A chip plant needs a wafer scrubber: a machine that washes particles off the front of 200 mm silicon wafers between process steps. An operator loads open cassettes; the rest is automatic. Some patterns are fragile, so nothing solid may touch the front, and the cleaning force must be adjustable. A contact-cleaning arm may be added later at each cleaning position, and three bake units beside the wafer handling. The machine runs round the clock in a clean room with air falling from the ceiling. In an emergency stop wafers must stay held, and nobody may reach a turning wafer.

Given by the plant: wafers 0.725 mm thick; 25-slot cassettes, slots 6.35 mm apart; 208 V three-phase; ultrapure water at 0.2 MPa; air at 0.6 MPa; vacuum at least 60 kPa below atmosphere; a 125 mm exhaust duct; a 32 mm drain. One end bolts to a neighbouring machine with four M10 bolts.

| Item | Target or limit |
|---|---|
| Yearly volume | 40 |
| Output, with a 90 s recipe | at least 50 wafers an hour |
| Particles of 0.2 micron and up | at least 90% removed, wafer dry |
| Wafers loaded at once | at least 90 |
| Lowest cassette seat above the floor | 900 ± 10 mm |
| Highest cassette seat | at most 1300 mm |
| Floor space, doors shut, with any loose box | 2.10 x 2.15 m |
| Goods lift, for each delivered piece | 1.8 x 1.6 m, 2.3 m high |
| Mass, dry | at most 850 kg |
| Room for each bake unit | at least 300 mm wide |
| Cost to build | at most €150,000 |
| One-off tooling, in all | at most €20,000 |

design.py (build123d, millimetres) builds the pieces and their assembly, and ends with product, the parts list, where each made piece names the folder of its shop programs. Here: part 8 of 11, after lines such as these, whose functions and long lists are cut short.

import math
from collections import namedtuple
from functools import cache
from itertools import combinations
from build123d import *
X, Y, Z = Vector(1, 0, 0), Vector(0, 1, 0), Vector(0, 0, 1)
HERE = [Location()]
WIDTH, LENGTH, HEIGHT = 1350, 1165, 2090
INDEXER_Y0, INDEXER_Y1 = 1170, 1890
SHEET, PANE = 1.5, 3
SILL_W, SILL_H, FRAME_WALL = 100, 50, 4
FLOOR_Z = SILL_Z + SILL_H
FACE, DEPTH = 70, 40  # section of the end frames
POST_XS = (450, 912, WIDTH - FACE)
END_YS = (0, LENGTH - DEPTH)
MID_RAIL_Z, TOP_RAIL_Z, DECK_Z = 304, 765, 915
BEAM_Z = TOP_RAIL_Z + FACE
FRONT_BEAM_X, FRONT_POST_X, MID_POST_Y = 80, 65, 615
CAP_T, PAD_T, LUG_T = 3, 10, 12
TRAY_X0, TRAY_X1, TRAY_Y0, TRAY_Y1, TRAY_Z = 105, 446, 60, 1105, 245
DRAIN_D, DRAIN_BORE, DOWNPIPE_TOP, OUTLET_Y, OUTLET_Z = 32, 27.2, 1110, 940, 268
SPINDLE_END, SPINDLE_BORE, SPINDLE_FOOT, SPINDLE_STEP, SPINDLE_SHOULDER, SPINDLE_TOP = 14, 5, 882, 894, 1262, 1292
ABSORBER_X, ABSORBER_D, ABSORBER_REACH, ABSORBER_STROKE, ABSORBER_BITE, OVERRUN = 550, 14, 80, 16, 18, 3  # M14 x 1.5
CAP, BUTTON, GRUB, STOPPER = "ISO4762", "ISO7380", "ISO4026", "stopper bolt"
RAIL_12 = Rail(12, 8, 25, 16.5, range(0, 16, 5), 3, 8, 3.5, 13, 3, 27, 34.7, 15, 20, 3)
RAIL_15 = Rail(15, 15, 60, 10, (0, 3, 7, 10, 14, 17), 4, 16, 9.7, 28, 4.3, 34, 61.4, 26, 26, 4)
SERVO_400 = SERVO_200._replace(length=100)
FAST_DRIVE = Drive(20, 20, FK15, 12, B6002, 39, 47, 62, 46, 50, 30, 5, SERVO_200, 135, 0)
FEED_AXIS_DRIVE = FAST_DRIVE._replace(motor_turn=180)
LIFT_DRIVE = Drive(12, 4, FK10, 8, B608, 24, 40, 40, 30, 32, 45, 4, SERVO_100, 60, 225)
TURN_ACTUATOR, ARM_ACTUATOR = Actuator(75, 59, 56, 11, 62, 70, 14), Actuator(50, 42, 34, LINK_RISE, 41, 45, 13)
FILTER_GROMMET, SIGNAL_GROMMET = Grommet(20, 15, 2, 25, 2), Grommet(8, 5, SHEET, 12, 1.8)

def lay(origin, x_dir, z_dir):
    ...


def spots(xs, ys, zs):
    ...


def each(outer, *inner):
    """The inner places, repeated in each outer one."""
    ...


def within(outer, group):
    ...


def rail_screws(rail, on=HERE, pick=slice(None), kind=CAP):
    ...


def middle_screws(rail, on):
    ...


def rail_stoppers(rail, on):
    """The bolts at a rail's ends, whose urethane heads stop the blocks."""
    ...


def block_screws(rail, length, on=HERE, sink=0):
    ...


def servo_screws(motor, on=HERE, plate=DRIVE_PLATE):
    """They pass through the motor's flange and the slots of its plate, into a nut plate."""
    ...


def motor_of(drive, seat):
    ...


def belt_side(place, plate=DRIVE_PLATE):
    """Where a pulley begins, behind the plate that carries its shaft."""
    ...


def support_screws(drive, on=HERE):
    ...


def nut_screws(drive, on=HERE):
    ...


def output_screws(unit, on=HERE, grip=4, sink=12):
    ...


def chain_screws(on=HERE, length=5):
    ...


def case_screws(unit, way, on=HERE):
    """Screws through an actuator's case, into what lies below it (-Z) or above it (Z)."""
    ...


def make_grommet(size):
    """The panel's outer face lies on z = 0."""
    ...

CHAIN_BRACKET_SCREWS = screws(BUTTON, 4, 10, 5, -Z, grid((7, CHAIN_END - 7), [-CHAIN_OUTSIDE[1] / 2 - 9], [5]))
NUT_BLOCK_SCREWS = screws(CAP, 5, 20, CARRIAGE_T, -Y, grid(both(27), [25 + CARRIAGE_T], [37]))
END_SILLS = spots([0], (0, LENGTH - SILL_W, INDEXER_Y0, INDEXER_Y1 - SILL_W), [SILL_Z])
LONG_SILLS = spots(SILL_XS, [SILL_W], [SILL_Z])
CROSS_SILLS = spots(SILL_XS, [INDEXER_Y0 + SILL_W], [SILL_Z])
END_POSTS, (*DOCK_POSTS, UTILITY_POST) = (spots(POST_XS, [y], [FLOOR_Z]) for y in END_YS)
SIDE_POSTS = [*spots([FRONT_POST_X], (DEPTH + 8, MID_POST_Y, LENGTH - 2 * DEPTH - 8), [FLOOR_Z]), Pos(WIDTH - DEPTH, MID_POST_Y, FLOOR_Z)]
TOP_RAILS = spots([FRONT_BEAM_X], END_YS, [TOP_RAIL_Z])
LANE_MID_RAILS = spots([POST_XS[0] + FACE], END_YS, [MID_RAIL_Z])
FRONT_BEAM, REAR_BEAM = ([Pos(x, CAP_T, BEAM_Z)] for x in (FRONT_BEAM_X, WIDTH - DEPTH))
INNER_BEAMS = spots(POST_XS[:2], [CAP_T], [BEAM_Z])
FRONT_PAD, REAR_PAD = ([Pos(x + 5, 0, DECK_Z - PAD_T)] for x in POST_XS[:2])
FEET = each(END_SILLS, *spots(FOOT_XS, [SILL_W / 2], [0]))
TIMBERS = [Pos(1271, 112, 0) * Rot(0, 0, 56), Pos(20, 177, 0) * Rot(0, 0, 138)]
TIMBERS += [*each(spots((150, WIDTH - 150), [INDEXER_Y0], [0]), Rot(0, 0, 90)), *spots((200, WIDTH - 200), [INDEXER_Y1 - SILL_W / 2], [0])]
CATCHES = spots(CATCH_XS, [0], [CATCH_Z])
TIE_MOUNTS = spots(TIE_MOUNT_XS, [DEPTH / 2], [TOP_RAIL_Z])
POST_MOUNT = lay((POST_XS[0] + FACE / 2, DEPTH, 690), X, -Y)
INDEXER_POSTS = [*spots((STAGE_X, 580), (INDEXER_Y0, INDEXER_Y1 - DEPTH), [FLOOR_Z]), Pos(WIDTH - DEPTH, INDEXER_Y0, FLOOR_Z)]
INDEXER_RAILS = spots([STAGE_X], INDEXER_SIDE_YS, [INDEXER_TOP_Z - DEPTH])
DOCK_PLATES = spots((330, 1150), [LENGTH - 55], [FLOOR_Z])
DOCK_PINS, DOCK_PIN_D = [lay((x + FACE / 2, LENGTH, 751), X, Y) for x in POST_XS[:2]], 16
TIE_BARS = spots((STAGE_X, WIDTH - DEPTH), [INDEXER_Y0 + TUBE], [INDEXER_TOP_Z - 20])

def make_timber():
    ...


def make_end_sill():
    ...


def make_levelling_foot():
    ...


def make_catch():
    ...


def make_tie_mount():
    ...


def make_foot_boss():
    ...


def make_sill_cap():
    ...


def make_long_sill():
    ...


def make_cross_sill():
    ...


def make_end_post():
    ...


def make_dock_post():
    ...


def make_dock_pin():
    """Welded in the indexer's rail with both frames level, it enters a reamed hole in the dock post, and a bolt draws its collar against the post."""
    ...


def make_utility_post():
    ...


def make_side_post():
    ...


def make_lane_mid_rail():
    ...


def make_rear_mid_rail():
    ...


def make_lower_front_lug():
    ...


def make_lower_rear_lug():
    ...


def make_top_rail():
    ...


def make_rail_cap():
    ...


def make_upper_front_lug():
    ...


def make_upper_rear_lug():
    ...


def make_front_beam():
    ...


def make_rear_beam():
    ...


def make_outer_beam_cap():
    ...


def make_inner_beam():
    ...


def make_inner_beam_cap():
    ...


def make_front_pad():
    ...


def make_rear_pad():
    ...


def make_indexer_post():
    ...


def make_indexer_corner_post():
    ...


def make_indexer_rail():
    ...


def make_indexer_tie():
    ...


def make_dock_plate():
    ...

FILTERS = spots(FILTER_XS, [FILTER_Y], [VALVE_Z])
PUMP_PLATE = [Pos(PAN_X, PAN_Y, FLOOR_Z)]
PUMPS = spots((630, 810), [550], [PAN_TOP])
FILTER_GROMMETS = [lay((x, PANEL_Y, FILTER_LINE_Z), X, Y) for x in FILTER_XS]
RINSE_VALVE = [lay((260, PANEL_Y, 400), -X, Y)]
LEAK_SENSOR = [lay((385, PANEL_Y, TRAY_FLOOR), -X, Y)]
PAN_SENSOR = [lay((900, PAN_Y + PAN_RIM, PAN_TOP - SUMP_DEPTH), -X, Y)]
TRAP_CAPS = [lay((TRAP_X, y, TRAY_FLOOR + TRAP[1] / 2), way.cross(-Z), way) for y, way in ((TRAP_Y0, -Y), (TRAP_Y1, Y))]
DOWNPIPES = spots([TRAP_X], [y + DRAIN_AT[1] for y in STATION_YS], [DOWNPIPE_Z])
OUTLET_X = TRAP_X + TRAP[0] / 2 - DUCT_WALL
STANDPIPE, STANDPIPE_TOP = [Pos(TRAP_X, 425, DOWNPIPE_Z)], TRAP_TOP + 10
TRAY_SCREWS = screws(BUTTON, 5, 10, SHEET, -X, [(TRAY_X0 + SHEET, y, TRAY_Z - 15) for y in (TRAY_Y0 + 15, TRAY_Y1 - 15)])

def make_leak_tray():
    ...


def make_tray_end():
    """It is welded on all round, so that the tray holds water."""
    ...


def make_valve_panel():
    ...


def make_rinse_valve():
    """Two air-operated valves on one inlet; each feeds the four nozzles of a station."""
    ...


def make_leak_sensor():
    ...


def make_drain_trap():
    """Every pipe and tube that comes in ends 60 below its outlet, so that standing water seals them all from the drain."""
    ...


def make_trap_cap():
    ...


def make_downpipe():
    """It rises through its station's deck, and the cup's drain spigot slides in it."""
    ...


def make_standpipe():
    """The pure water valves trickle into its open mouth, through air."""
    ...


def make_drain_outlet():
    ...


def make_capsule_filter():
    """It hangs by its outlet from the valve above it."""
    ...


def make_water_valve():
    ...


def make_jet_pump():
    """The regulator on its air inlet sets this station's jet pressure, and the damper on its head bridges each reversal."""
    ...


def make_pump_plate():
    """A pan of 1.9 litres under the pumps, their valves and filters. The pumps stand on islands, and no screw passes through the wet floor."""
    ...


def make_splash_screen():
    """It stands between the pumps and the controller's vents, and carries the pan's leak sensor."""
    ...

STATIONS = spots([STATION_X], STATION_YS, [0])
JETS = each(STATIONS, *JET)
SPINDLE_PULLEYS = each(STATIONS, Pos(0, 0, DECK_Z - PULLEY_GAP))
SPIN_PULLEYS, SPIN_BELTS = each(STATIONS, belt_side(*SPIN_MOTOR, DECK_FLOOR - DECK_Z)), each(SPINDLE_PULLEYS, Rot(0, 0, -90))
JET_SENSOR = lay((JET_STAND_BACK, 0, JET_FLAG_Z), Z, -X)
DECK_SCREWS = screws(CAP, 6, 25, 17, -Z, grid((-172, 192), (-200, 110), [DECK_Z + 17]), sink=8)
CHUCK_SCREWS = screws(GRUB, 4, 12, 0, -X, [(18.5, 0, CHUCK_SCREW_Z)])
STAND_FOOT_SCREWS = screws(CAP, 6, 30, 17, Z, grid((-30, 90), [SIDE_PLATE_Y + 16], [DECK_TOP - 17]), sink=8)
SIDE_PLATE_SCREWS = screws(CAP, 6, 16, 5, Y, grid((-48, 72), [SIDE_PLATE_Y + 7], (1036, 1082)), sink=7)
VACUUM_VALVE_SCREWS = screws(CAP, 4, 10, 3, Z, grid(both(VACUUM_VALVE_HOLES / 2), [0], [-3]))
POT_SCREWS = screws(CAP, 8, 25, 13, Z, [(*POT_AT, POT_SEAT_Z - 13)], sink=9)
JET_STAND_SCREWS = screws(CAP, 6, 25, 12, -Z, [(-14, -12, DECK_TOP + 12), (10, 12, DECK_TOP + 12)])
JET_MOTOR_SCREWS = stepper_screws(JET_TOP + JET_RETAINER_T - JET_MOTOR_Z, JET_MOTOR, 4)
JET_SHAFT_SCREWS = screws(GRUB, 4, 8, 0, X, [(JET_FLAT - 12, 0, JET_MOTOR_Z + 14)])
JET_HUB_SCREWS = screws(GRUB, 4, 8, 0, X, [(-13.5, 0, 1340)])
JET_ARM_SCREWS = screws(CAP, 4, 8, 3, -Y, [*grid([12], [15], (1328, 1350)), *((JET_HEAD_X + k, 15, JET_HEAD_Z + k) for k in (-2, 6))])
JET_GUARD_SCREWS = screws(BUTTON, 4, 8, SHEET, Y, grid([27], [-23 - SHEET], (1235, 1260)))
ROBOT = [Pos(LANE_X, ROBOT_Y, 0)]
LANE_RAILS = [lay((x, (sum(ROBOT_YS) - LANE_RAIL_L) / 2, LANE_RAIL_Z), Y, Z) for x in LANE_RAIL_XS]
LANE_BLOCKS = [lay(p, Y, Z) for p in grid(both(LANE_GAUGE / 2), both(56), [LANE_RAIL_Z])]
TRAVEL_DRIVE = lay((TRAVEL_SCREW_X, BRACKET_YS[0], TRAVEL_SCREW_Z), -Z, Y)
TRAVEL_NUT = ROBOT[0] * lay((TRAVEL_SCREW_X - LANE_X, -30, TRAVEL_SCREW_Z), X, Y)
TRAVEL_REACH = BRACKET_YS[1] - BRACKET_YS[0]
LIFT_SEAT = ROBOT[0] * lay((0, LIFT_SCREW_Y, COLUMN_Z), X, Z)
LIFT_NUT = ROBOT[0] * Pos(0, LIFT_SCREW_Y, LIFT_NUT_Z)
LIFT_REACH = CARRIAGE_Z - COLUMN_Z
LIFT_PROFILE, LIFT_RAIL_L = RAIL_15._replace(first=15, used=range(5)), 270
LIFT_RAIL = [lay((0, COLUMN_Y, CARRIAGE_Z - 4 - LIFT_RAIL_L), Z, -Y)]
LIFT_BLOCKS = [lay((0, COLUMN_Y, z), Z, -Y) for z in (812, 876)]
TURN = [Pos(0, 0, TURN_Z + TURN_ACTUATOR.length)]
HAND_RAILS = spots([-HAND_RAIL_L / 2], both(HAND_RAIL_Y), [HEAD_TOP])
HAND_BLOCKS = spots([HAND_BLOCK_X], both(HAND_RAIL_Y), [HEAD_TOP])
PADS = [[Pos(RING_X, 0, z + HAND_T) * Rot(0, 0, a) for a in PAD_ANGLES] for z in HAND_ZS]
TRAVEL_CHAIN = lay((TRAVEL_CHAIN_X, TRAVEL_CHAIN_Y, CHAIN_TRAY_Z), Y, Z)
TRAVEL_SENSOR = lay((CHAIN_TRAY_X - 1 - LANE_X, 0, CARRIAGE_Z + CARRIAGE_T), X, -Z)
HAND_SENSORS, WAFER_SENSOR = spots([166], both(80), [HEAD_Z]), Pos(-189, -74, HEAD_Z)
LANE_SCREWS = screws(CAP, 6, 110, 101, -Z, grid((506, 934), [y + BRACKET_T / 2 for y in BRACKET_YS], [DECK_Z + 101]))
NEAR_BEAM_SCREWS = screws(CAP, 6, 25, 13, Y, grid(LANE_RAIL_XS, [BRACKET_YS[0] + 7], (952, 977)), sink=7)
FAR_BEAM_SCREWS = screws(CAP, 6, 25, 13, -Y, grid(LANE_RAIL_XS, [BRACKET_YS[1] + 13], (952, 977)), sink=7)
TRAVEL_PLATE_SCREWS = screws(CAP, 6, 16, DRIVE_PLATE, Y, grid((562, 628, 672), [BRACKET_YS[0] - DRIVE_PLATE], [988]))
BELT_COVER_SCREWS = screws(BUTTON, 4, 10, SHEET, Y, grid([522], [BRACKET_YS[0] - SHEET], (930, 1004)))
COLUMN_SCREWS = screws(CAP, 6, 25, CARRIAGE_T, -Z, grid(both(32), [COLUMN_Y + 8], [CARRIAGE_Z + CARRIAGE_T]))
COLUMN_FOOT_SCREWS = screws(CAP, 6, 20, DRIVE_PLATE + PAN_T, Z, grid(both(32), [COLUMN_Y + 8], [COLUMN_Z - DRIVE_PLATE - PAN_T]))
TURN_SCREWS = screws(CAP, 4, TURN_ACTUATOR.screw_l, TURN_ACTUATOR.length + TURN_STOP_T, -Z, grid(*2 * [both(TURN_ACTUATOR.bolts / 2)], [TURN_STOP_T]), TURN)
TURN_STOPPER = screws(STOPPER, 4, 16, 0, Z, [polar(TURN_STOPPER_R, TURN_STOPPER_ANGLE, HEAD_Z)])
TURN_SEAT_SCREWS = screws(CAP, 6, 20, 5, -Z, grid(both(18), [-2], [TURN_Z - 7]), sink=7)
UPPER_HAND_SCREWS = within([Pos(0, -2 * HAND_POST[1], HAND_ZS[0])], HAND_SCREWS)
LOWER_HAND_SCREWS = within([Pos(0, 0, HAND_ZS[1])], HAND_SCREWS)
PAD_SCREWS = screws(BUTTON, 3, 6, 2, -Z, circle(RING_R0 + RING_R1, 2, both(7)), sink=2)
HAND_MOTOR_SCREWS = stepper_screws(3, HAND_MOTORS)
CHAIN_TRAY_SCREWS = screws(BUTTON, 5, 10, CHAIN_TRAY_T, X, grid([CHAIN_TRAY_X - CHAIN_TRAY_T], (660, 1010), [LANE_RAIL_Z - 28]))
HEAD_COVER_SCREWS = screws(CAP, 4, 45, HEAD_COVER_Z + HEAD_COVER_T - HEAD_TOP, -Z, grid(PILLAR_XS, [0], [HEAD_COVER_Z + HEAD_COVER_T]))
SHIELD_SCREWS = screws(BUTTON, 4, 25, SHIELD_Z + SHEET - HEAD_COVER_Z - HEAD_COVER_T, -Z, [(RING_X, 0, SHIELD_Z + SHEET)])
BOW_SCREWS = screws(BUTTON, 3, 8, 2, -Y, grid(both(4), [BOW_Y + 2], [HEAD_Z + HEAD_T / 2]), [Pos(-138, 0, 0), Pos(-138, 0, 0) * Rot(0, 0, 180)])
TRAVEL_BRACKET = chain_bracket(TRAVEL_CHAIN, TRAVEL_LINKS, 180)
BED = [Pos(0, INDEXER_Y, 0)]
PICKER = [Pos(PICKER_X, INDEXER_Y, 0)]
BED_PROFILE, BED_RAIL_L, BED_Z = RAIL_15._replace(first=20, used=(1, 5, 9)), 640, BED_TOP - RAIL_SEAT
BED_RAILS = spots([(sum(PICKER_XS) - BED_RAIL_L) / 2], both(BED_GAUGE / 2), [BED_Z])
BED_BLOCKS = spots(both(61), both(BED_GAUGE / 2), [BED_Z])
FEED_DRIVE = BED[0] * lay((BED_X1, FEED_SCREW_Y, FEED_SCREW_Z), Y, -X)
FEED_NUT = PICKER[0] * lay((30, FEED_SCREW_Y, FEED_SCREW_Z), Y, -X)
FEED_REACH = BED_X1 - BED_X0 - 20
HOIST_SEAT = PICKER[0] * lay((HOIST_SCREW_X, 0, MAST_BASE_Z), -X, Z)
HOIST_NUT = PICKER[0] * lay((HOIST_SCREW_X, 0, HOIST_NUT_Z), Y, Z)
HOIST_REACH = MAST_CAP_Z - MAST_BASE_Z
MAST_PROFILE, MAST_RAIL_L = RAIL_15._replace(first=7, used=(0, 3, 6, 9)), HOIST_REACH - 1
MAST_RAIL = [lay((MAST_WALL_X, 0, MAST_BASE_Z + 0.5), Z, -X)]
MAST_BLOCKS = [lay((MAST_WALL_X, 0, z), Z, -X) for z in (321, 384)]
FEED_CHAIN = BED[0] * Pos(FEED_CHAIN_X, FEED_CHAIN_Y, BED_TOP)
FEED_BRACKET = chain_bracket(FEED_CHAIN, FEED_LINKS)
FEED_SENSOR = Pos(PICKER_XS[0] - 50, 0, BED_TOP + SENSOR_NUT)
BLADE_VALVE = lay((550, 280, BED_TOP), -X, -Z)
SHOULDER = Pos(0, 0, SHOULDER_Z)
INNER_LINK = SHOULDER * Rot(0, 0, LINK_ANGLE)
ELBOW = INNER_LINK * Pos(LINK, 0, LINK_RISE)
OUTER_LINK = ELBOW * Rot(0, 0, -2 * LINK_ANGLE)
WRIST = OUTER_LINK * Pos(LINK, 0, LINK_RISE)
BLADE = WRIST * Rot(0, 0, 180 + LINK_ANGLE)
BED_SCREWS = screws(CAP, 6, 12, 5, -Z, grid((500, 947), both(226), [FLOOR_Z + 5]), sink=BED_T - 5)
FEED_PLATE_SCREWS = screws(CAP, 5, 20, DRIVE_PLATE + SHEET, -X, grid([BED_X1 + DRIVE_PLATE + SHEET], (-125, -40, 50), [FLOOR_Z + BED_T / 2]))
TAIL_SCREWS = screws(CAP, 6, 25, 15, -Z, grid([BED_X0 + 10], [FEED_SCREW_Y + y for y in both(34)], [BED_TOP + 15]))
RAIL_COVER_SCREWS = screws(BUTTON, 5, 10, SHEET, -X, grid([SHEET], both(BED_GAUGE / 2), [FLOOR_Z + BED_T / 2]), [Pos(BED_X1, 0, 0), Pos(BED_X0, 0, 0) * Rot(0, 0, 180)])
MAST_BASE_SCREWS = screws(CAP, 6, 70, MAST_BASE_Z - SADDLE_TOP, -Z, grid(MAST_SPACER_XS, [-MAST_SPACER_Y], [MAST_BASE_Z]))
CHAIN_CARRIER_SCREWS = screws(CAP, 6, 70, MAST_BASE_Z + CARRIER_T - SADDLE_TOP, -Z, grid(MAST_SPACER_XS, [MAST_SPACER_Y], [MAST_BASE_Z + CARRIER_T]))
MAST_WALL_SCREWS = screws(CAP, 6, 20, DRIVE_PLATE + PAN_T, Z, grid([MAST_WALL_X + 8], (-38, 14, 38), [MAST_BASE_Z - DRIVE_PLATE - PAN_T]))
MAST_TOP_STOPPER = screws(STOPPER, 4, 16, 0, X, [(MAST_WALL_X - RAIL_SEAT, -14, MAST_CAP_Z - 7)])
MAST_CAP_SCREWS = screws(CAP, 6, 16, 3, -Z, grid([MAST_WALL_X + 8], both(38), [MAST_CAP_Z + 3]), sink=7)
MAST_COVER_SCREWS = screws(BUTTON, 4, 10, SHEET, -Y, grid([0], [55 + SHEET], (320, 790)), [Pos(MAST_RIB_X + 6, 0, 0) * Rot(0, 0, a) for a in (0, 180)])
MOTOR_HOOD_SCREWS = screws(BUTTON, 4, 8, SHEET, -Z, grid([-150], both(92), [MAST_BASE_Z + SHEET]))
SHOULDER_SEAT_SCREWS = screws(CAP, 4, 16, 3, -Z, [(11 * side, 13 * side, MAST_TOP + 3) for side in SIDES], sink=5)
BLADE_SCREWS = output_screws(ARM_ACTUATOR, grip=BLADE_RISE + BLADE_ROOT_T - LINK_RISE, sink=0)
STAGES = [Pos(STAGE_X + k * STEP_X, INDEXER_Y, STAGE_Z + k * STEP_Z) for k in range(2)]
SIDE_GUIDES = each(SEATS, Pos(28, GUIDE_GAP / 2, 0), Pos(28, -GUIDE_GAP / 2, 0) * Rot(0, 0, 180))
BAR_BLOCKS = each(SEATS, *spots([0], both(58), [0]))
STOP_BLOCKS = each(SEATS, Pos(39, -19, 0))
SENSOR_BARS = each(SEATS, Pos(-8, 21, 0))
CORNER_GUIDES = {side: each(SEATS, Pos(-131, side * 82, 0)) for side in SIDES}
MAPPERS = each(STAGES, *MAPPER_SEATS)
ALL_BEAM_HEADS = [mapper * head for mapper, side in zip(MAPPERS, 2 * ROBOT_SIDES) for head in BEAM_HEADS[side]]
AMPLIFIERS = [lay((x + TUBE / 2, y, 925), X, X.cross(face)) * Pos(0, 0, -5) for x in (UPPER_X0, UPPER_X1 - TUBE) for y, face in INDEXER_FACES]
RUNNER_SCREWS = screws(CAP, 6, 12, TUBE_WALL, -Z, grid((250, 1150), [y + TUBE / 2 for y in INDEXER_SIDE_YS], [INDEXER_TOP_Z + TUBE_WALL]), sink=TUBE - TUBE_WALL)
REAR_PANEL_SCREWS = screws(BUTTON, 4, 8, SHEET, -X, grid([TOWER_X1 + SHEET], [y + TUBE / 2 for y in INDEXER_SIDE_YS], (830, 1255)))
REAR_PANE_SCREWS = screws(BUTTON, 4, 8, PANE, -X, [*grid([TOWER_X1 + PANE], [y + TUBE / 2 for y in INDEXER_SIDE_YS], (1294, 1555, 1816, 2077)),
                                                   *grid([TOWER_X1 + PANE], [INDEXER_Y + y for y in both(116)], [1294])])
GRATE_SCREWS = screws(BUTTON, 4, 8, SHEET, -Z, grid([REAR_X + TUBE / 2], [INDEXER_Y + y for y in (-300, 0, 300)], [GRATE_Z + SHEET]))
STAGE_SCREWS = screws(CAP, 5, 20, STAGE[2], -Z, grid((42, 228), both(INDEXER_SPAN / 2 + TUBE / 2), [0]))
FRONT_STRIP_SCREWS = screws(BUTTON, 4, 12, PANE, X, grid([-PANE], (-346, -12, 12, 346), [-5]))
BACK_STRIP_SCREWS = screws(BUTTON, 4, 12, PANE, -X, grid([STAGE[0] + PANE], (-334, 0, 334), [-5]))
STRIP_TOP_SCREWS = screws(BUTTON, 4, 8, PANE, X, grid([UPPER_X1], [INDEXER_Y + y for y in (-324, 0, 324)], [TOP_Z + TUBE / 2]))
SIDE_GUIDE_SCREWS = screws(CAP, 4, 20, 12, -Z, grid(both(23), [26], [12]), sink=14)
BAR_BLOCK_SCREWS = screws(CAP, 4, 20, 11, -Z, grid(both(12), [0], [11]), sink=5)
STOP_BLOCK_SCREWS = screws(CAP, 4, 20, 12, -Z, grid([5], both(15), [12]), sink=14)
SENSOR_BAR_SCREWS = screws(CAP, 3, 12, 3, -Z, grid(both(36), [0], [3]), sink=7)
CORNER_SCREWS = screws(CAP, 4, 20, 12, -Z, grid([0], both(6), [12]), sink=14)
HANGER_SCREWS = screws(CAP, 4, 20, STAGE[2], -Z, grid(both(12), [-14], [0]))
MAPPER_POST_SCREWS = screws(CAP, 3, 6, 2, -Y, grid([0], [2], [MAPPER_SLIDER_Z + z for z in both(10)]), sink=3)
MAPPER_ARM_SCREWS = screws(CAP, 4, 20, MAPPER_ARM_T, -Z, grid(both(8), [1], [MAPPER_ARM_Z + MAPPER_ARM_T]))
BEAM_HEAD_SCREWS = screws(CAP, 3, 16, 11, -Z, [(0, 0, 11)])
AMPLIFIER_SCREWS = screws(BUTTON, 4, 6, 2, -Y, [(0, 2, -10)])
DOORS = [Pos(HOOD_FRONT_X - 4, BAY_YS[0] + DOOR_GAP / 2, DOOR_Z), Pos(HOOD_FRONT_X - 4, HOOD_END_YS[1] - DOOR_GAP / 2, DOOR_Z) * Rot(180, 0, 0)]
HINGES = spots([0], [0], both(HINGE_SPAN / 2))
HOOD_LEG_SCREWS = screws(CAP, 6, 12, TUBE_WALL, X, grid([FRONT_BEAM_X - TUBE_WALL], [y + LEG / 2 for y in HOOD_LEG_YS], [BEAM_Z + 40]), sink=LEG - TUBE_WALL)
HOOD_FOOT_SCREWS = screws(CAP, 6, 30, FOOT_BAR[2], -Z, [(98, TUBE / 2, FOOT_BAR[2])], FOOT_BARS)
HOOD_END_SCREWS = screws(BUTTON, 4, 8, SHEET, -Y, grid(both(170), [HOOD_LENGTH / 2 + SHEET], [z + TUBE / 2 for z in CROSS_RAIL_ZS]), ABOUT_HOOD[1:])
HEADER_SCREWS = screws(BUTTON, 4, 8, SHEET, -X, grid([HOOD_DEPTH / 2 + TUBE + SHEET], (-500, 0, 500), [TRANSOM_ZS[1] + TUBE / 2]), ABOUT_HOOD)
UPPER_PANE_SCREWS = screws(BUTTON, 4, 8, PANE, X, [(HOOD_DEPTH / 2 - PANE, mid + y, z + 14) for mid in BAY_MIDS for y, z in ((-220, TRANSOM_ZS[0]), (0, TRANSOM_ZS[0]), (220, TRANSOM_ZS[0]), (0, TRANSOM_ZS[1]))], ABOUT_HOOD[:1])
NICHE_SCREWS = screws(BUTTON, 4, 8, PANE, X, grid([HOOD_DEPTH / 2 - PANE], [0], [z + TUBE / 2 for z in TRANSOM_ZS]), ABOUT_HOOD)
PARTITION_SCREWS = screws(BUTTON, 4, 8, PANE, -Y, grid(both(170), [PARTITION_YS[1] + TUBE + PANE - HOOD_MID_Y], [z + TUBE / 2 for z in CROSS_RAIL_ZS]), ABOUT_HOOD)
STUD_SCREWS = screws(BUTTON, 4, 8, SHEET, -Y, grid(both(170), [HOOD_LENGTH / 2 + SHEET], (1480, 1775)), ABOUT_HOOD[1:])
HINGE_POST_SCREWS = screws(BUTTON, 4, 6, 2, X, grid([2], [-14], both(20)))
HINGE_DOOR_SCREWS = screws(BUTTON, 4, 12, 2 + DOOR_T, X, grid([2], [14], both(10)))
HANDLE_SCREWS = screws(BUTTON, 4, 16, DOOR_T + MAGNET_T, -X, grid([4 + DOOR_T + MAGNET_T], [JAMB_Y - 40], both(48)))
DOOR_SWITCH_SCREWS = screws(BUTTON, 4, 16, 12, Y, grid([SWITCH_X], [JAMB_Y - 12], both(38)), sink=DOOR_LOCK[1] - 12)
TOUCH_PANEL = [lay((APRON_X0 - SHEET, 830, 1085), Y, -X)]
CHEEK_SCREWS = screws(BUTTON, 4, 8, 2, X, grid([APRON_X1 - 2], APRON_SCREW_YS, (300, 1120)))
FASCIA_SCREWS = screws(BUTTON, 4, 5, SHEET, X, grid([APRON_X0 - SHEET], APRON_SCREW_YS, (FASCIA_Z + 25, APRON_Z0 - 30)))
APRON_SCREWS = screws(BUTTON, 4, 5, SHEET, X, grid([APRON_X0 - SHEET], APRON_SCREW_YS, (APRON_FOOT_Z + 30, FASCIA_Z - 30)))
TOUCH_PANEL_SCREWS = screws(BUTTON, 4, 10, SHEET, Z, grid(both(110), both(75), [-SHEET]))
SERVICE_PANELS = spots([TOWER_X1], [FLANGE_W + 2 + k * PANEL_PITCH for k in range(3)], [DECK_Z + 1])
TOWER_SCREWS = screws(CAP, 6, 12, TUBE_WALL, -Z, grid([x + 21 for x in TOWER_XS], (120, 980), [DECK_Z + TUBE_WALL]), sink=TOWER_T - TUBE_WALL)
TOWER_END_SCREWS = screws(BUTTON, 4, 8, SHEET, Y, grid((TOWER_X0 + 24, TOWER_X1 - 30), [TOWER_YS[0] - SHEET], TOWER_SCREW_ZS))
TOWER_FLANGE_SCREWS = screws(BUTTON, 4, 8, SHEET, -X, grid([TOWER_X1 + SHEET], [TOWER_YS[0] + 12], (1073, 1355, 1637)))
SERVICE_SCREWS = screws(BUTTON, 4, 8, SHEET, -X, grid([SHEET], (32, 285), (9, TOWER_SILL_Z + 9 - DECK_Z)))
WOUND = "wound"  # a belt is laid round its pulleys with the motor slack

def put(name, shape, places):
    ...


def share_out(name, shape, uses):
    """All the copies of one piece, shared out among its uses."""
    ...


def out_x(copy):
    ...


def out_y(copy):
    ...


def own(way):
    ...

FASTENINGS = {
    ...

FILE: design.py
    "Chuck screw": within(STATIONS, CHUCK_SCREWS),
    "Side stand screw": within(STATIONS, STAND_FOOT_SCREWS),
    "Side plate screw": within(STATIONS, SIDE_PLATE_SCREWS),
    "Jet stand screw": within(JETS, JET_STAND_SCREWS),
    "Jet guard screw": within(JETS, JET_GUARD_SCREWS),
    "Jet motor screw": within(JETS, JET_MOTOR_SCREWS),
    "Jet shaft screw": within(JETS, JET_SHAFT_SCREWS),
    "Jet hub screw": within(JETS, JET_HUB_SCREWS),
    "Jet arm screw": within(JETS, JET_ARM_SCREWS),
    "Pot screw": within(STATIONS, POT_SCREWS),
    "Lift rail screw": middle_screws(LIFT_PROFILE, each(ROBOT, *LIFT_RAIL)),
    "Lift stopper": rail_stoppers(LIFT_PROFILE, each(ROBOT, *LIFT_RAIL)),
    "Lift block screw": block_screws(RAIL_15, 20, each(ROBOT, *LIFT_BLOCKS)),
    "Lift nut screw": nut_screws(LIFT_DRIVE, [LIFT_NUT]),
    "Lift plate screw": within(ROBOT, COLUMN_FOOT_SCREWS),
    "Lift support screw": support_screws(LIFT_DRIVE, [LIFT_SEAT]),
    "Lift motor screw": servo_screws(LIFT_DRIVE.motor, [motor_of(LIFT_DRIVE, LIFT_SEAT)]),
    "Lift column screw": within(ROBOT, COLUMN_SCREWS),
    "Travel nut block screw": within([TRAVEL_NUT], NUT_BLOCK_SCREWS),
    "Near beam screw": NEAR_BEAM_SCREWS,
    "Lane rail screw": rail_screws(RAIL_15, LANE_RAILS),
    "Lane block screw": block_screws(RAIL_15, 16, each(ROBOT, *LANE_BLOCKS)),
    "Travel nut screw": nut_screws(FAST_DRIVE, [TRAVEL_NUT]),
    "Travel plate screw": TRAVEL_PLATE_SCREWS,
    "Travel support screw": support_screws(FAST_DRIVE, [TRAVEL_DRIVE]),
    "Travel motor screw": servo_screws(FAST_DRIVE.motor, [motor_of(FAST_DRIVE, TRAVEL_DRIVE)]),
    "Belt cover screw": BELT_COVER_SCREWS,
    "Far beam screw": FAR_BEAM_SCREWS,
    "Chain tray screw": CHAIN_TRAY_SCREWS,
    "Travel chain screw": chain_screws([TRAVEL_CHAIN]),
    "Travel bracket screw": within(TRAVEL_BRACKET, CHAIN_BRACKET_SCREWS),
    "Turn seat screw": within(ROBOT, TURN_SEAT_SCREWS),
    "Turn actuator screw": within(ROBOT, TURN_SCREWS),
    "Turn stopper": within(ROBOT, TURN_STOPPER),
    "Head plate screw": output_screws(TURN_ACTUATOR, each(ROBOT, *TURN)),
    "Hand motor screw": within(ROBOT, HAND_MOTOR_SCREWS),
    "Hand rail screw": rail_screws(RAIL_12, each(ROBOT, *HAND_RAILS)),
    "Upper bracket screw": block_screws(RAIL_12, 8, each(ROBOT, HAND_BLOCKS[0])),
    "Lower bracket screw": block_screws(RAIL_12, 8, each(ROBOT, HAND_BLOCKS[1])),
    "Head cover screw": within(ROBOT, HEAD_COVER_SCREWS),
    "Hand shield screw": within(ROBOT, SHIELD_SCREWS),
    "Lower hand screw": within(ROBOT, LOWER_HAND_SCREWS),
    "Lower pad screw": within(each(ROBOT, *PADS[1]), PAD_SCREWS),
    "Upper hand screw": within(ROBOT, UPPER_HAND_SCREWS),
    "Upper pad screw": within(each(ROBOT, *PADS[0]), PAD_SCREWS),
    "Bow screw": within(ROBOT, BOW_SCREWS),
    "Bed rail screw": rail_screws(BED_PROFILE, each(BED, *BED_RAILS)),
    "Feed nut block screw": within([FEED_NUT], NUT_BLOCK_SCREWS),
    "Saddle screw": block_screws(RAIL_15, 16, each(PICKER, *BED_BLOCKS)),
    "Feed nut screw": nut_screws(FAST_DRIVE, [FEED_NUT]),
    "Feed plate screw": within(BED, FEED_PLATE_SCREWS),
    "Feed support screw": support_screws(FAST_DRIVE, [FEED_DRIVE]),
    "Feed motor screw": servo_screws(FAST_DRIVE.motor, [motor_of(FEED_AXIS_DRIVE, FEED_DRIVE)]),
    "Tail block screw": within(BED, TAIL_SCREWS),
    "Rail cover screw": within(BED, RAIL_COVER_SCREWS),
    "Feed chain screw": chain_screws([FEED_CHAIN], 10),
    "Feed bracket screw": within(FEED_BRACKET, CHAIN_BRACKET_SCREWS),
    "Blade valve screw": within(each(BED, BLADE_VALVE), VACUUM_VALVE_SCREWS),
    "Mast rail screw": rail_screws(MAST_PROFILE, each(PICKER, *MAST_RAIL), slice(1, None)),
    "Mast stopper": rail_screws(MAST_PROFILE, each(PICKER, *MAST_RAIL), slice(1), STOPPER),
    "Mast top stopper": within(PICKER, MAST_TOP_STOPPER),
    "Mast block screw": block_screws(RAIL_15, 20, each(PICKER, *MAST_BLOCKS)),
    "Hoist nut screw": nut_screws(LIFT_DRIVE, [HOIST_NUT]),
    "Mast wall screw": within(PICKER, MAST_WALL_SCREWS),
    "Hoist support screw": support_screws(LIFT_DRIVE, [HOIST_SEAT]),
    "Hoist motor screw": servo_screws(LIFT_DRIVE.motor, [motor_of(LIFT_DRIVE, HOIST_SEAT)]),
    "Mast cover screw": within(PICKER, MAST_COVER_SCREWS),
    "Mast cap screw": within(PICKER, MAST_CAP_SCREWS),
    "Bed screw": within(BED, BED_SCREWS),
    "Mast base screw": within(PICKER, MAST_BASE_SCREWS),
    "Chain carrier screw": within(PICKER, CHAIN_CARRIER_SCREWS),

    "Motor hood screw": within(PICKER, MOTOR_HOOD_SCREWS),
    "Shoulder seat screw": within(PICKER, SHOULDER_SEAT_SCREWS),
    "Shoulder screw": case_screws(ARM_ACTUATOR, -Z, each(PICKER, SHOULDER)),
    "Inner link screw": output_screws(ARM_ACTUATOR, each(PICKER, INNER_LINK)),
    "Elbow screw": case_screws(ARM_ACTUATOR, Z, each(PICKER, ELBOW)),
    "Outer link screw": output_screws(ARM_ACTUATOR, each(PICKER, OUTER_LINK)),
    "Wrist screw": case_screws(ARM_ACTUATOR, Z, each(PICKER, WRIST)),
    "Blade screw": within(each(PICKER, BLADE), BLADE_SCREWS),
    "Runner screw": RUNNER_SCREWS,
    "Amplifier screw": within(AMPLIFIERS, AMPLIFIER_SCREWS),
    "Grate screw": GRATE_SCREWS,
    "Indexer panel screw": REAR_PANEL_SCREWS,
    "Indexer pane screw": REAR_PANE_SCREWS,
    "Mapper post screw": within(MAPPERS, MAPPER_POST_SCREWS),
    "Side guide screw": within(each(STAGES, *SIDE_GUIDES), SIDE_GUIDE_SCREWS),
    "Bar block screw": within(each(STAGES, *BAR_BLOCKS), BAR_BLOCK_SCREWS),
    "Stop block screw": within(each(STAGES, *STOP_BLOCKS), STOP_BLOCK_SCREWS),
    "Corner guide screw": within(each(STAGES, *CORNER_GUIDES[-1], *CORNER_GUIDES[1]), CORNER_SCREWS),
    "Sensor bar screw": within(each(STAGES, *SENSOR_BARS), SENSOR_BAR_SCREWS),
    "Hanger screw": within(MAPPERS, HANGER_SCREWS),
    "Mapper arm screw": within(MAPPERS, MAPPER_ARM_SCREWS),
    "Beam head screw": within(ALL_BEAM_HEADS, BEAM_HEAD_SCREWS),
    "Stage screw": within(STAGES, STAGE_SCREWS),
    "Front strip screw": within(STAGES[1:], FRONT_STRIP_SCREWS),
    "Back strip screw": within(STAGES[1:], BACK_STRIP_SCREWS),
    "Strip top screw": STRIP_TOP_SCREWS,
    "Stud screw": STUD_SCREWS,
    "Hood panel screw": HOOD_END_SCREWS,
    "Partition screw": PARTITION_SCREWS,
    "Niche pane screw": NICHE_SCREWS,
    "Upper pane screw": UPPER_PANE_SCREWS,
    "Header screw": HEADER_SCREWS,
    "Hood leg screw": HOOD_LEG_SCREWS,
    "Hood foot screw": HOOD_FOOT_SCREWS,
    "Door switch screw": within(DOORS, DOOR_SWITCH_SCREWS),
    "Hinge post screw": within(each(DOORS, *HINGES), HINGE_POST_SCREWS),
    "Hinge door screw": within(each(DOORS, *HINGES), HINGE_DOOR_SCREWS),
    "Handle screw": within(DOORS, HANDLE_SCREWS),
    "Touch panel screw": within(TOUCH_PANEL, TOUCH_PANEL_SCREWS),
    "Cheek screw": CHEEK_SCREWS,
    "Fascia screw": FASCIA_SCREWS,
    "Apron screw": APRON_SCREWS,
    "Tower end screw": TOWER_END_SCREWS,
    "Tower flange screw": TOWER_FLANGE_SCREWS,
    "Tower screw": TOWER_SCREWS,
    "Service panel screw": within(SERVICE_PANELS, SERVICE_SCREWS),
    "Tray screw": TRAY_SCREWS,
    "Lane screw": LANE_SCREWS,
    "Deck screw": within(STATIONS, DECK_SCREWS),
}
HOME_SENSORS = {"Jet sensor": each(JETS, JET_SENSOR), "Travel sensor": each(ROBOT, TRAVEL_SENSOR), "Hand sensor": each(ROBOT, *HAND_SENSORS), "Feed sensor": each(BED, FEED_SENSOR)}
SCREW_AXES = [("Travel", FAST_DRIVE, TRAVEL_DRIVE, "frame", 1), ("Lift", LIFT_DRIVE, LIFT_SEAT, "carriage", 1),
              ("Feed", FEED_AXIS_DRIVE, FEED_DRIVE, "frame", -1), ("Hoist", LIFT_DRIVE, HOIST_SEAT, "saddle", 1)]
FAST_AXES, LIFTING_AXES = SCREW_AXES[::2], SCREW_AXES[1::2]
SCREW_REACHES = {"Travel": TRAVEL_REACH, "Lift": LIFT_REACH, "Feed": FEED_REACH, "Hoist": HOIST_REACH}


def at_tails(axes, part):
    return {f"{axis} {part}": [seat * Pos(0, 0, SCREW_REACHES[axis])] for axis, _, seat, *_ in axes}


def for_axes(axes, piece, place=lambda drive, seat: seat):
    """The uses of a piece that each of these screw axes has."""
    return {f"{axis} {piece}": [place(drive, seat)] for axis, drive, seat, *_ in axes}


def on_shafts(piece, bore):
    """The uses of the pulley with this bore, or of its set screws."""
    shafts = [("Spindle", SPINDLE_END, SPINDLE_PULLEYS), ("Spin motor", SERVO_400.shaft, SPIN_PULLEYS)]
    for axis, drive, seat, *_ in SCREW_AXES:
        shafts += [(axis, drive.end, [belt_side(seat)]), (f"{axis} motor", drive.motor.shaft, [belt_side(motor_of(drive, seat))])]
    return {f"{shaft} {piece}": places for shaft, d, places in shafts if d == bore}


# ---- Order of assembly, module by module

BASE_FRAME_STEPS = [("End sill", Z), ("Foot boss", Z), ("Sill cap", out_x), ("Long sill", Z), ("Cross sill", Z), ("End post", Z), ("Dock post", Z), ("Utility post", Z), ("Side post", Z),
    ("Lane mid rail", Z), ("Rear mid rail", Z), ("Lower front lug", -Y), ("Lower rear lug", -Y), ("Top rail", Z), ("Rail cap", X), ("Upper front lug", -Y),
    ("Upper rear lug", -Y), ("Front beam", Z), ("Rear beam", Z), ("Outer beam cap", Z), ("Inner beam", Z), ("Inner beam cap", Z), ("Front pad", Z),
    ("Rear pad", Z), ("Indexer post", Z), ("Indexer corner post", Z), "Dock pin", ("Indexer rail", Y), ("Indexer tie", Z), ("Levelling foot", -Z),
    ("Timber", -Z), "Dock bolt", ("Dock plate", Z), "Dock screw", ("Cover catch", -Y), "Catch screw", ("Tie mount", own(-Z))]
TRAY_STEPS = [("Leak tray", Z), ("Tray end", out_y), ("Valve panel", Z)]
TRAP_STEPS = [("Drain trap", Z), ("Trap cap", own(Z)), ("Standpipe", Z)]
FILTER_RACK_STEPS = ["Trap screw", ("Filter grommet", Y), ("Rinse valve", Z), "Rinse valve screw", ("Tray sensor", Z), "Leak sensor screw", ("Water valve", Z), "Valve screw",
    ("Capsule filter", [-30 * Z, -55 * Y, 30 * Z, -200 * Y])]
SERVICES_STEPS = [("Front raceway", [20 * X, 300 * Z]), "Front raceway screw", ("Rear raceway", [20 * X, 300 * Z]), "Rear raceway screw", ("Downpipe", Z),
    ("Pump plate", [20 * Z, -200 * Y, 1000 * X]), "Pump plate screw", ("Splash screen", X), "Screen screw", ("Pan sensor", Z), "Pan sensor screw",
    ("Jet pump", Z), "Pump screw", "Jet valve", "Jet filter", ("Duct stand", [20 * Z, 1000 * X]),
    ("Duct stand screw", [30 * Z, 120 * Y, 1000 * X]), "Frame earth screw", "Indexer earth screw", ("Umbilical socket", X), "Inlet screw"]
CROSS_DUCT_STEPS = [("Cross duct", X), ("Duct pad", -Z), ("Duct end", X), ("Exhaust stub", X)]
HEADER_STEPS = ["Duct screw", ("Exhaust header", Y), ("Header cap", Z), ("Exhaust riser", Z)]
UTILITIES_STEPS = [("Utility plate", X), ("Bulkhead union", X), ("Union nut", -X), ("Air regulator", X), "Regulator screw", "Dump valve", ("Union tray", -X), "Union tray screw"]
SHELF_STEPS = [("Utility plate screw", [25 * Y, -60 * X, -200 * Y, 200 * X]), ("Utility post screw", [-25 * Y, 200 * Z, 200 * X]),
    ("Drain outlet", X), ("Shelf strut", -Y), "Strut screw", ("Shelf", -Y), "Shelf screw",
    "Shelf side screw", ("Power supply", Z), "Power supply screw", ("Valve manifold", Z), "Manifold screw", ("Hose coupling", Z), ("Umbilical plug", Z)]
CRADLE_STEPS = [("Cradle", X), "Cradle screw"]
CRADLE_CHEEK_STEPS = [("Cradle cheek", Z), ("Cradle rail", -Y)]
CONTROLLER_SHELL_STEPS = [("Controller chassis", Z), ("Controller plate", -Y), ("Controller back", -X)]
FLOOR_BOX_SHELL_STEPS = [("Floor box chassis", Z), ("Floor box plate", own(-Y)), ("Floor box back", own(-X))]
CASE_GEAR_STEPS = [("Earth stud", own(-Z)), ("Earth nut", own(Z)), ("Either grommet", own(Z)), ("Fan", own(Z)), "Fan screw", ("Top-hat rail", own(Z)),
    "Top-hat rail screw", ("Board support", own(Z)), ("Control board", own(Z)), ("Twin drive", own(Z)), "Twin drive screw"]
CONTROLLER_RAIL = ["Mains terminal row-1", "Main breaker-1", "Control breaker-1", "Contactor-1", "Safety relay-1", "Terminal row-1"]
FLOOR_BOX_RAIL = ["Terminal row-2", "Control breaker-2", "Rail supply-1", "Terminal row-3"]
CONTROLLER_POWER_STEPS = [("Wiring duct", -Y), ("Triple drive", -Y), "Triple drive screw", ("Isolator", -Y), ("Isolator plate", "Isolator handle", Y)]
CONTROLLER_FRONT_STEPS = [("Controller front", X), ("Pilot lamp", X), ("Power socket", X), ("Data port", X)]
SPINDLE_STEPS = [("Spindle", Z), ("Lower spindle bearing outer", "Lower spindle bearing inner", [-60 * Z]), ("Spindle housing", [400 * Z]),
    ("Upper spindle bearing outer", "Upper spindle bearing inner", [130 * Z]), ("Wave washer", [130 * Z]), ("Bearing cap", [130 * Z]), "Bearing cap screw"]
SPIN_DRIVE_STEPS = ["Housing screw", ("Spin motor case", "Spin motor shaft", Z), ("Spin nut plate", -Z), "Spin motor screw", ("Spindle pulley", "Spindle set screws", -Z),
    ("Spin motor pulley", "Spin motor set screws", -Z), ("Spin belt", WOUND)]
SEAL_STEPS = [("Seal block", Z), ("Shaft seal", Z), "Seal barb"]
STATION_STEPS = ["Seal block screw", ("Spin belt guard", -Z), "Belt guard screw", ("Chuck valve", -Z), "Vacuum valve screw", ("Ball bush", Z),
    ("Cup cylinder barrel", "Cup cylinder rod", -Z), ("Cup push rod", Z), ("Cup guide rod", Z), ("Cup carrier", Z),
    "Cup rod screw", ("Cup basin", Z), ("Exhaust spigot", Z), ("Drain spigot", Z), "Basin screw", ("Rinse fitting", -Z), ("Baffle", Z), "Baffle screw", ("Back rinse nozzle", Z),
    ("Cup hood", Z), ("Cup wing", Z), ("Splash guard", Z), "Splash guard screw", ("Rinse nozzle", Z), ("Spindle sleeve", Z), ("Chuck ring", Z), ("Chuck", Z),
    "Chuck screw", ("Side stand", Z), "Side stand screw", ("Side plate", -Y), "Side plate screw", ("Jet stand", Z), "Jet stand screw", ("Jet sensor", X),
    ("Jet guard", Z), ("Jet guard screw", [-12 * Y, 80 * Z]), ("Jet shaft", Z), ("Lower jet outer", "Lower jet inner", [120 * Z]), ("Jet spacer", [120 * Z]),
    ("Upper jet outer", "Upper jet inner", [120 * Z]), ("Jet retainer", [120 * Z]), ("Jet motor case", "Jet motor shaft", [-30 * Z, 100 * Y]), "Jet motor screw",
    "Jet shaft screw", ("Jet hub", Z), "Jet hub screw", ("Jet arm", Y), ("Jet head", Z), "Jet arm screw", ("Jet nozzle", own(-Z)), ("Hose guard", own(Z))]
POT_STEPS = [("Pot post", Z), ("Pot floor", Z), ("Pot shield", Z), ("Pot wall", Z)]
LIFT_UNIT_STEPS = [("Lift column", Z), ("Lift rail", -Y), "Lift rail screw", ("Lift block", Z), "Lift stopper", ("Lift slide", -Y), "Lift block screw", ("Lift ball nut", -Z),
    "Lift nut screw", ("Lift ball screw", -Z), ("Lift support", "Lift support inner", -Z), ("Lift plate", -Z), "Lift support screw",
    ("Lift motor case", "Lift motor shaft", Z), ("Lift nut plate", -Z), "Lift motor screw", ("Lift pulley", "Lift set screws", -Z), ("Lift motor pulley", "Lift motor set screws", -Z),
    ("Lift belt", WOUND), ("Lift belt guard", -Z), "Lift plate screw",
    ("Lift bearing outer", "Lift bearing inner", Z), ("Carriage", Z), "Lift column screw",
    ("Travel nut block", Z), "Travel nut block screw", ("Travel sensor", Z), "Travel bracket", "Travel bracket screw"]
LANE_BED_STEPS = [("Near lane bracket", Z), ("Lane beam", Y), "Near beam screw", ("Lane rail", Z), "Lane rail screw", ("Lane block", Y), "Near absorber",
    ("Chain tray", -X), "Chain tray screw", ("Travel chain", Z), "Travel chain screw"]
LANE_DRIVE_STEPS = ["Lane block screw", ("Travel ball nut", [-60 * Y, 300 * Z]), "Travel nut screw", ("Travel ball screw", -Y),
    ("Travel support", "Travel support inner", -Y), ("Travel plate", -Y), "Travel plate screw", "Travel support screw",
    ("Travel motor case", "Travel motor shaft", Y), ("Travel nut plate", -Y), "Travel motor screw", ("Travel pulley", "Travel set screws", -Y), ("Travel motor pulley", "Travel motor set screws", -Y),
    ("Travel belt", WOUND), ("Belt cover", -Y), "Belt cover screw", ("Travel bearing outer", "Travel bearing inner", Y),
    ("Far lane bracket", Y), "Far beam screw", ("Far absorber", [-(ABSORBER_BITE + 2) * Y, 400 * Z])]
ROBOT_HEAD_STEPS = [("Turn seat", Z), "Turn seat screw", ("Turn actuator case", "Turn actuator output", Z), ("Turn stop", Z), "Turn actuator screw", ("Head plate", Z),
    "Head plate screw", "Turn stopper", ("Hand motor case", "Hand motor shaft", [-30 * Z, 200 * X]), "Hand motor screw", ("Hand rail", Z), "Hand rail screw",
    ("Hand block", X), ("Hand pulley", "Hand set screws", Z), ("Idler stud", "Idler wheel", Z), ("Hand belt", WOUND), ("Upper hand bracket", Z),
    ("Lower hand bracket", Z), "Upper bracket screw", "Lower bracket screw", ("Hand sensor", -Z), ("Wafer sensor", -Z), ("Cover pillar", Z), ("Head cover", Z), "Head cover screw",
    ("Shield boss", Z), ("Hand shield", Z), "Hand shield screw", ("Lower hand", Z), "Lower hand screw", ("Lower hand pad", Z), "Lower pad screw",
    ("Upper hand", Z), "Upper hand screw", ("Upper hand pad", Z), "Upper pad screw", ("Sensor bow", Z), "Bow screw"]
PICKER_BED_STEPS = [("Bed", Z), ("Bed rail", Z), "Bed rail screw", ("Bed block", out_x), "Feed sensor"]
SADDLE_STEPS = [("Saddle", Z), ("Feed nut block", Z), "Feed nut block screw"]
FEED_DRIVE_STEPS = ["Saddle screw", ("Feed ball nut", X), "Feed nut screw", ("Feed ball screw", X),
    ("Feed support", "Feed support inner", X), ("Feed plate", X), "Feed support screw",
    ("Feed motor case", "Feed motor shaft", [-35 * X, 200 * Z]), ("Feed nut plate", X), "Feed motor screw", ("Feed pulley", "Feed set screws", X), ("Feed motor pulley", "Feed motor set screws", X),
    ("Feed belt", WOUND), ("Feed absorber", [-(ABSORBER_BITE + 2) * X, 200 * Z]), ("Feed belt guard", X), "Feed plate screw", ("Feed bearing outer", "Feed bearing inner", -X),
    ("Tail block", -X), "Tail block screw", ("Tail absorber", [(ABSORBER_BITE + 2) * X, 40 * Y, 200 * Z]),
    ("Rail cover", Z), "Rail cover screw", ("Feed chain", Z), "Feed chain screw", ("Blade valve", Z), "Blade valve screw"]
MAST_UNIT_STEPS = [("Mast wall", Z), ("Mast rail", -X), "Mast rail screw", ("Mast block", Z), "Mast stopper", "Mast top stopper", ("Mast", -X), "Mast block screw", ("Hoist ball nut", -Z),
    "Hoist nut screw", ("Hoist ball screw", -Z), ("Hoist support", "Hoist support inner", -Z), ("Mast base", -Z),
    ("Hoist support screw", [20 * Z]), ("Hoist motor case", "Hoist motor shaft", Z), ("Hoist nut plate", -Z), "Hoist motor screw", ("Hoist pulley", "Hoist set screws", -Z),
    ("Hoist motor pulley", "Hoist motor set screws", -Z), ("Hoist belt", WOUND), ("Hoist belt guard", -Z), "Mast wall screw", ("Mast cover", Z), "Mast cover screw",
    ("Hoist bearing outer", "Hoist bearing inner", Z), ("Mast cap", Z), "Mast cap screw"]
MAST_SEAT_STEPS = ["Bed screw", ("Mast spacer", Z)]
PICKER_ARM_STEPS = ["Mast base screw", ("Chain carrier", [10 * Y, -90 * X, 200 * Z]), "Chain carrier screw", ("Feed bracket", -X), "Feed bracket screw", ("Motor hood", Z), "Motor hood screw",
    ("Shoulder seat", Z), "Shoulder seat screw", ("Shoulder case", "Shoulder output", Z), "Shoulder screw", ("Inner link", Z), "Inner link screw", ("Elbow case", "Elbow output", [-80 * Z]),
    "Elbow screw", ("Outer link", Z), "Outer link screw", ("Wrist case", "Wrist output", [-80 * Z]), "Wrist screw"]
HOLDER_STEPS = [("Blade holder", Z), "Blade barb", ("Blade ring", Z)]
BLADE_STEPS = [("Blade", Z), ("Blade foil", -Z)]
INDEXER_FRAME_STEPS = [("Runner", Z), ("Short stage post", Z), ("Tall stage post", Z), ("Lower stage bearer", Z), ("Stage bearer", Z), ("Indexer rear post", Z),
    ("Indexer top rail", Z), ("Indexer cross bar", -X), ("Indexer wall", -Y)]
INDEXER_SKIN_STEPS = ["Runner screw", ("Fibre amplifier", own(Y)), "Amplifier screw", ("Grate", [40 * Z, -50 * X, 1300 * Z]), "Grate screw", ("Signal grommet", Z), ("Signal tower", Z),
    ("Indexer rear panel", X), "Indexer panel screw", ("Indexer rear pane", X), "Indexer pane screw"]
MAPPER_STEPS = [("Mapper slide", "Mapper slider", Z), ("Mapper post", own(Y)), "Mapper post screw"]
STAGE_STEPS = [("Stage plate", Z), ("Seat pad", Z), ("Side guide", Z), "Side guide screw", ("Bar block", Z), "Bar block screw", ("Stop block", Z),
    "Stop block screw", ("Right corner guide", Z), ("Left corner guide", Z), "Corner guide screw", ("Sensor bar", Z), "Sensor bar screw"]
MAPPER_ARM_STEPS = [("Either mapper arm", Z), ("Beam head", own(Z)), "Beam head screw"]
STAGE_GUARDS_STEPS = ["Stage screw", ("Front strip", [800 * Y]), "Front strip screw", ("Back strip", Z), "Back strip screw", "Strip top screw"]
HOOD_FRAME_STEPS = [("Hood sill", Z), ("Hood leg", -Z), ("Front corner post", Z), ("Front middle post", Z), ("Hood cross rail", X), ("Panel stud", -Y),
    ("Lane corner post", Z), ("Lane middle post", Z), ("Hood low rail", -Z), ("Lower transom", Z), ("Transom", Z), ("Niche transom", Z), ("Hood top rail", Z),
    ("Top rail cap", out_y), ("Portal tie", Z), ("Foot bar", -Z), ("Gusset", out_y), ("Hood far panel", Y), ("Splash wall", X), ("Hood end panel", -Y), "Stud screw",
    "Hood panel screw", ("Partition pane", Z), "Partition screw", ("Niche pane", Z), "Niche pane screw", ("Upper pane", Z), "Upper pane screw",
    ("Header panel", Z), "Header screw"]
HOOD_FIXING_STEPS = ["Hood leg screw", "Hood foot screw"]
INTERLOCK_STEPS = [("Door switch", -X), "Door switch screw"]
HINGE_STEPS = [("Hinge fixed leaf", "Hinge moving leaf", -X), "Hinge post screw", ("Hinge strip", [25 * X, 900 * Z]), "Hinge door screw"]
DOOR_LEAF_STEPS = [("Door", -X), ("Door handle", -X), ("Door magnet", X), "Handle screw"]
FASCIA_UNIT_STEPS = [("Fascia", -X), ("Stop button", -X), ("Stop button nut", X), ("Touch panel", -X), "Touch panel screw"]
APRON_CHEEKS_STEPS = [("Apron cheek", -X), ("Far apron cheek", -X), "Cheek screw"]
APRON_STEPS = ["Fascia screw", ("Apron cover", -X), "Apron screw"]
TOWER_STEPS = [("Tower sole", Z), ("Tower inner post", Z), ("Tower corner post", Z), ("Tower mullion", Z), ("Tower partition", Z), ("Tower tie", Z),
    ("Tower sill", X), ("Roof panel", Z), ("Mirror wall", -X), ("Seam strip", -X), ("Lane shield", -X),
    ("Tower end panel", -Y), "Tower end screw", "Tower flange screw", ("Tower far panel", Y)]
TOWER_FIXING_STEPS = ["Tower screw", ("Service panel", X), "Service panel screw"]


if __name__ == "__main__":
    assembly = Compound(children=[
        *put("End sill", make_end_sill(), END_SILLS),  # End sill
        *put("Foot boss", make_foot_boss(), FEET),  # Foot boss
        *put("Sill cap", make_sill_cap(), each(END_SILLS, *spots((0, WIDTH - CAP_T), [FRAME_WALL], [FRAME_WALL]))),  # Sill cap
        *put("Long sill", make_long_sill(), LONG_SILLS),  # Long sill
        *put("Cross sill", make_cross_sill(), CROSS_SILLS),  # Cross sill
        *put("End post", make_end_post(), END_POSTS),  # End post
        *put("Dock post", make_dock_post(), DOCK_POSTS),  # Dock post
        *put("Utility post", make_utility_post(), [UTILITY_POST]),  # Utility post
        *put("Side post", make_side_post(), SIDE_POSTS),  # Side post
        *put("Lane mid rail", make_lane_mid_rail(), LANE_MID_RAILS),  # Lane mid rail
        *put("Rear mid rail", make_rear_mid_rail(), spots([POST_XS[1] + FACE], END_YS, [MID_RAIL_Z])),  # Rear mid rail
        *put("Lower front lug", make_lower_front_lug(), [Pos(FRONT_BEAM_X, 0, FLOOR_Z)]),  # Lower front lug
        *put("Lower rear lug", make_lower_rear_lug(), [Pos(POST_XS[2] - 54, 0, FLOOR_Z)]),  # Lower rear lug
        *put("Top rail", make_top_rail(), TOP_RAILS),  # Top rail
        *put("Rail cap", make_rail_cap(), each(TOP_RAILS, Pos(WIDTH - FRONT_BEAM_X - CAP_T, FRAME_WALL, FRAME_WALL))),  # Rail cap
        *put("Upper front lug", make_upper_front_lug(), [Pos(FRONT_BEAM_X, 0, TOP_RAIL_Z - 58)]),  # Upper front lug
        *put("Upper rear lug", make_upper_rear_lug(), [Pos(POST_XS[2] - 60, 0, TOP_RAIL_Z - 58)]),  # Upper rear lug
        *put("Front beam", make_front_beam(), FRONT_BEAM),  # Front beam
        *put("Rear beam", make_rear_beam(), REAR_BEAM),  # Rear beam
        *put("Outer beam cap", make_outer_beam_cap(), spots((FRONT_BEAM_X, WIDTH - DEPTH), (0, LENGTH - CAP_T), [BEAM_Z])),  # Outer beam cap
        *put("Inner beam", make_inner_beam(), INNER_BEAMS),  # Inner beam
        *put("Inner beam cap", make_inner_beam_cap(), spots(POST_XS[:2], (0, LENGTH - CAP_T), [BEAM_Z])),  # Inner beam cap
        *put("Front pad", make_front_pad(), FRONT_PAD),  # Front pad
        *put("Rear pad", make_rear_pad(), REAR_PAD),  # Rear pad
        *put("Indexer post", make_indexer_post(), INDEXER_POSTS),  # Indexer post
        *put("Indexer corner post", make_indexer_corner_post(), [Pos(WIDTH - 120, INDEXER_Y1 - DEPTH, FLOOR_Z)]),  # Indexer corner post
        *put("Indexer rail", make_indexer_rail(), INDEXER_RAILS),  # Indexer rail
        *put("Indexer tie", make_indexer_tie(), TIE_BARS),  # Indexer tie
        *put("Levelling foot", make_levelling_foot(), FEET),  # Levelling foot
        *put("Timber", make_timber(), TIMBERS),  # Timber
        *put("Dock plate", make_dock_plate(), DOCK_PLATES),  # Dock plate
        *put("Dock pin", make_dock_pin(), DOCK_PINS),  # Dock pin
        *put("Cover catch", make_catch(), CATCHES),  # Cover catch
        *put("Tie mount", make_tie_mount(), [*TIE_MOUNTS, POST_MOUNT]),  # Tie mount
        *put("Leak tray", make_leak_tray(), HERE),  # Leak tray
        *put("Tray end", make_tray_end(), spots([0], (TRAY_Y0, TRAY_Y1 - SHEET), [0])),  # Tray end
        *put("Valve panel", make_valve_panel(), HERE),  # Valve panel
        *put("Filter grommet", make_grommet(FILTER_GROMMET), FILTER_GROMMETS),  # Filter grommet
        *put("Water valve", make_water_valve(), FILTERS),  # Water valve
        *put("Capsule filter", make_capsule_filter(), FILTERS),  # Capsule filter
        *put("Rinse valve", make_rinse_valve(), RINSE_VALVE),  # Rinse valve

        *share_out("Leak sensor", make_leak_sensor(), {"Tray sensor": LEAK_SENSOR, "Pan sensor": PAN_SENSOR}),  # Leak sensor
        *put("Drain trap", make_drain_trap(), HERE),  # Drain trap
        *put("Trap cap", make_trap_cap(), TRAP_CAPS),  # Trap cap
        *put("Downpipe", make_downpipe(), DOWNPIPES),  # Downpipe
        *put("Standpipe", make_standpipe(), STANDPIPE),  # Standpipe
        *put("Drain outlet", make_drain_outlet(), [lay((OUTLET_X, OUTLET_Y, OUTLET_Z), Y, X)]),  # Drain outlet
        *put("Pump plate", make_pump_plate(), PUMP_PLATE),  # Pump plate
        *put("Splash screen", make_splash_screen(), HERE),  # Splash screen
        *put("Jet pump", make_jet_pump(), PUMPS),  # Jet pump
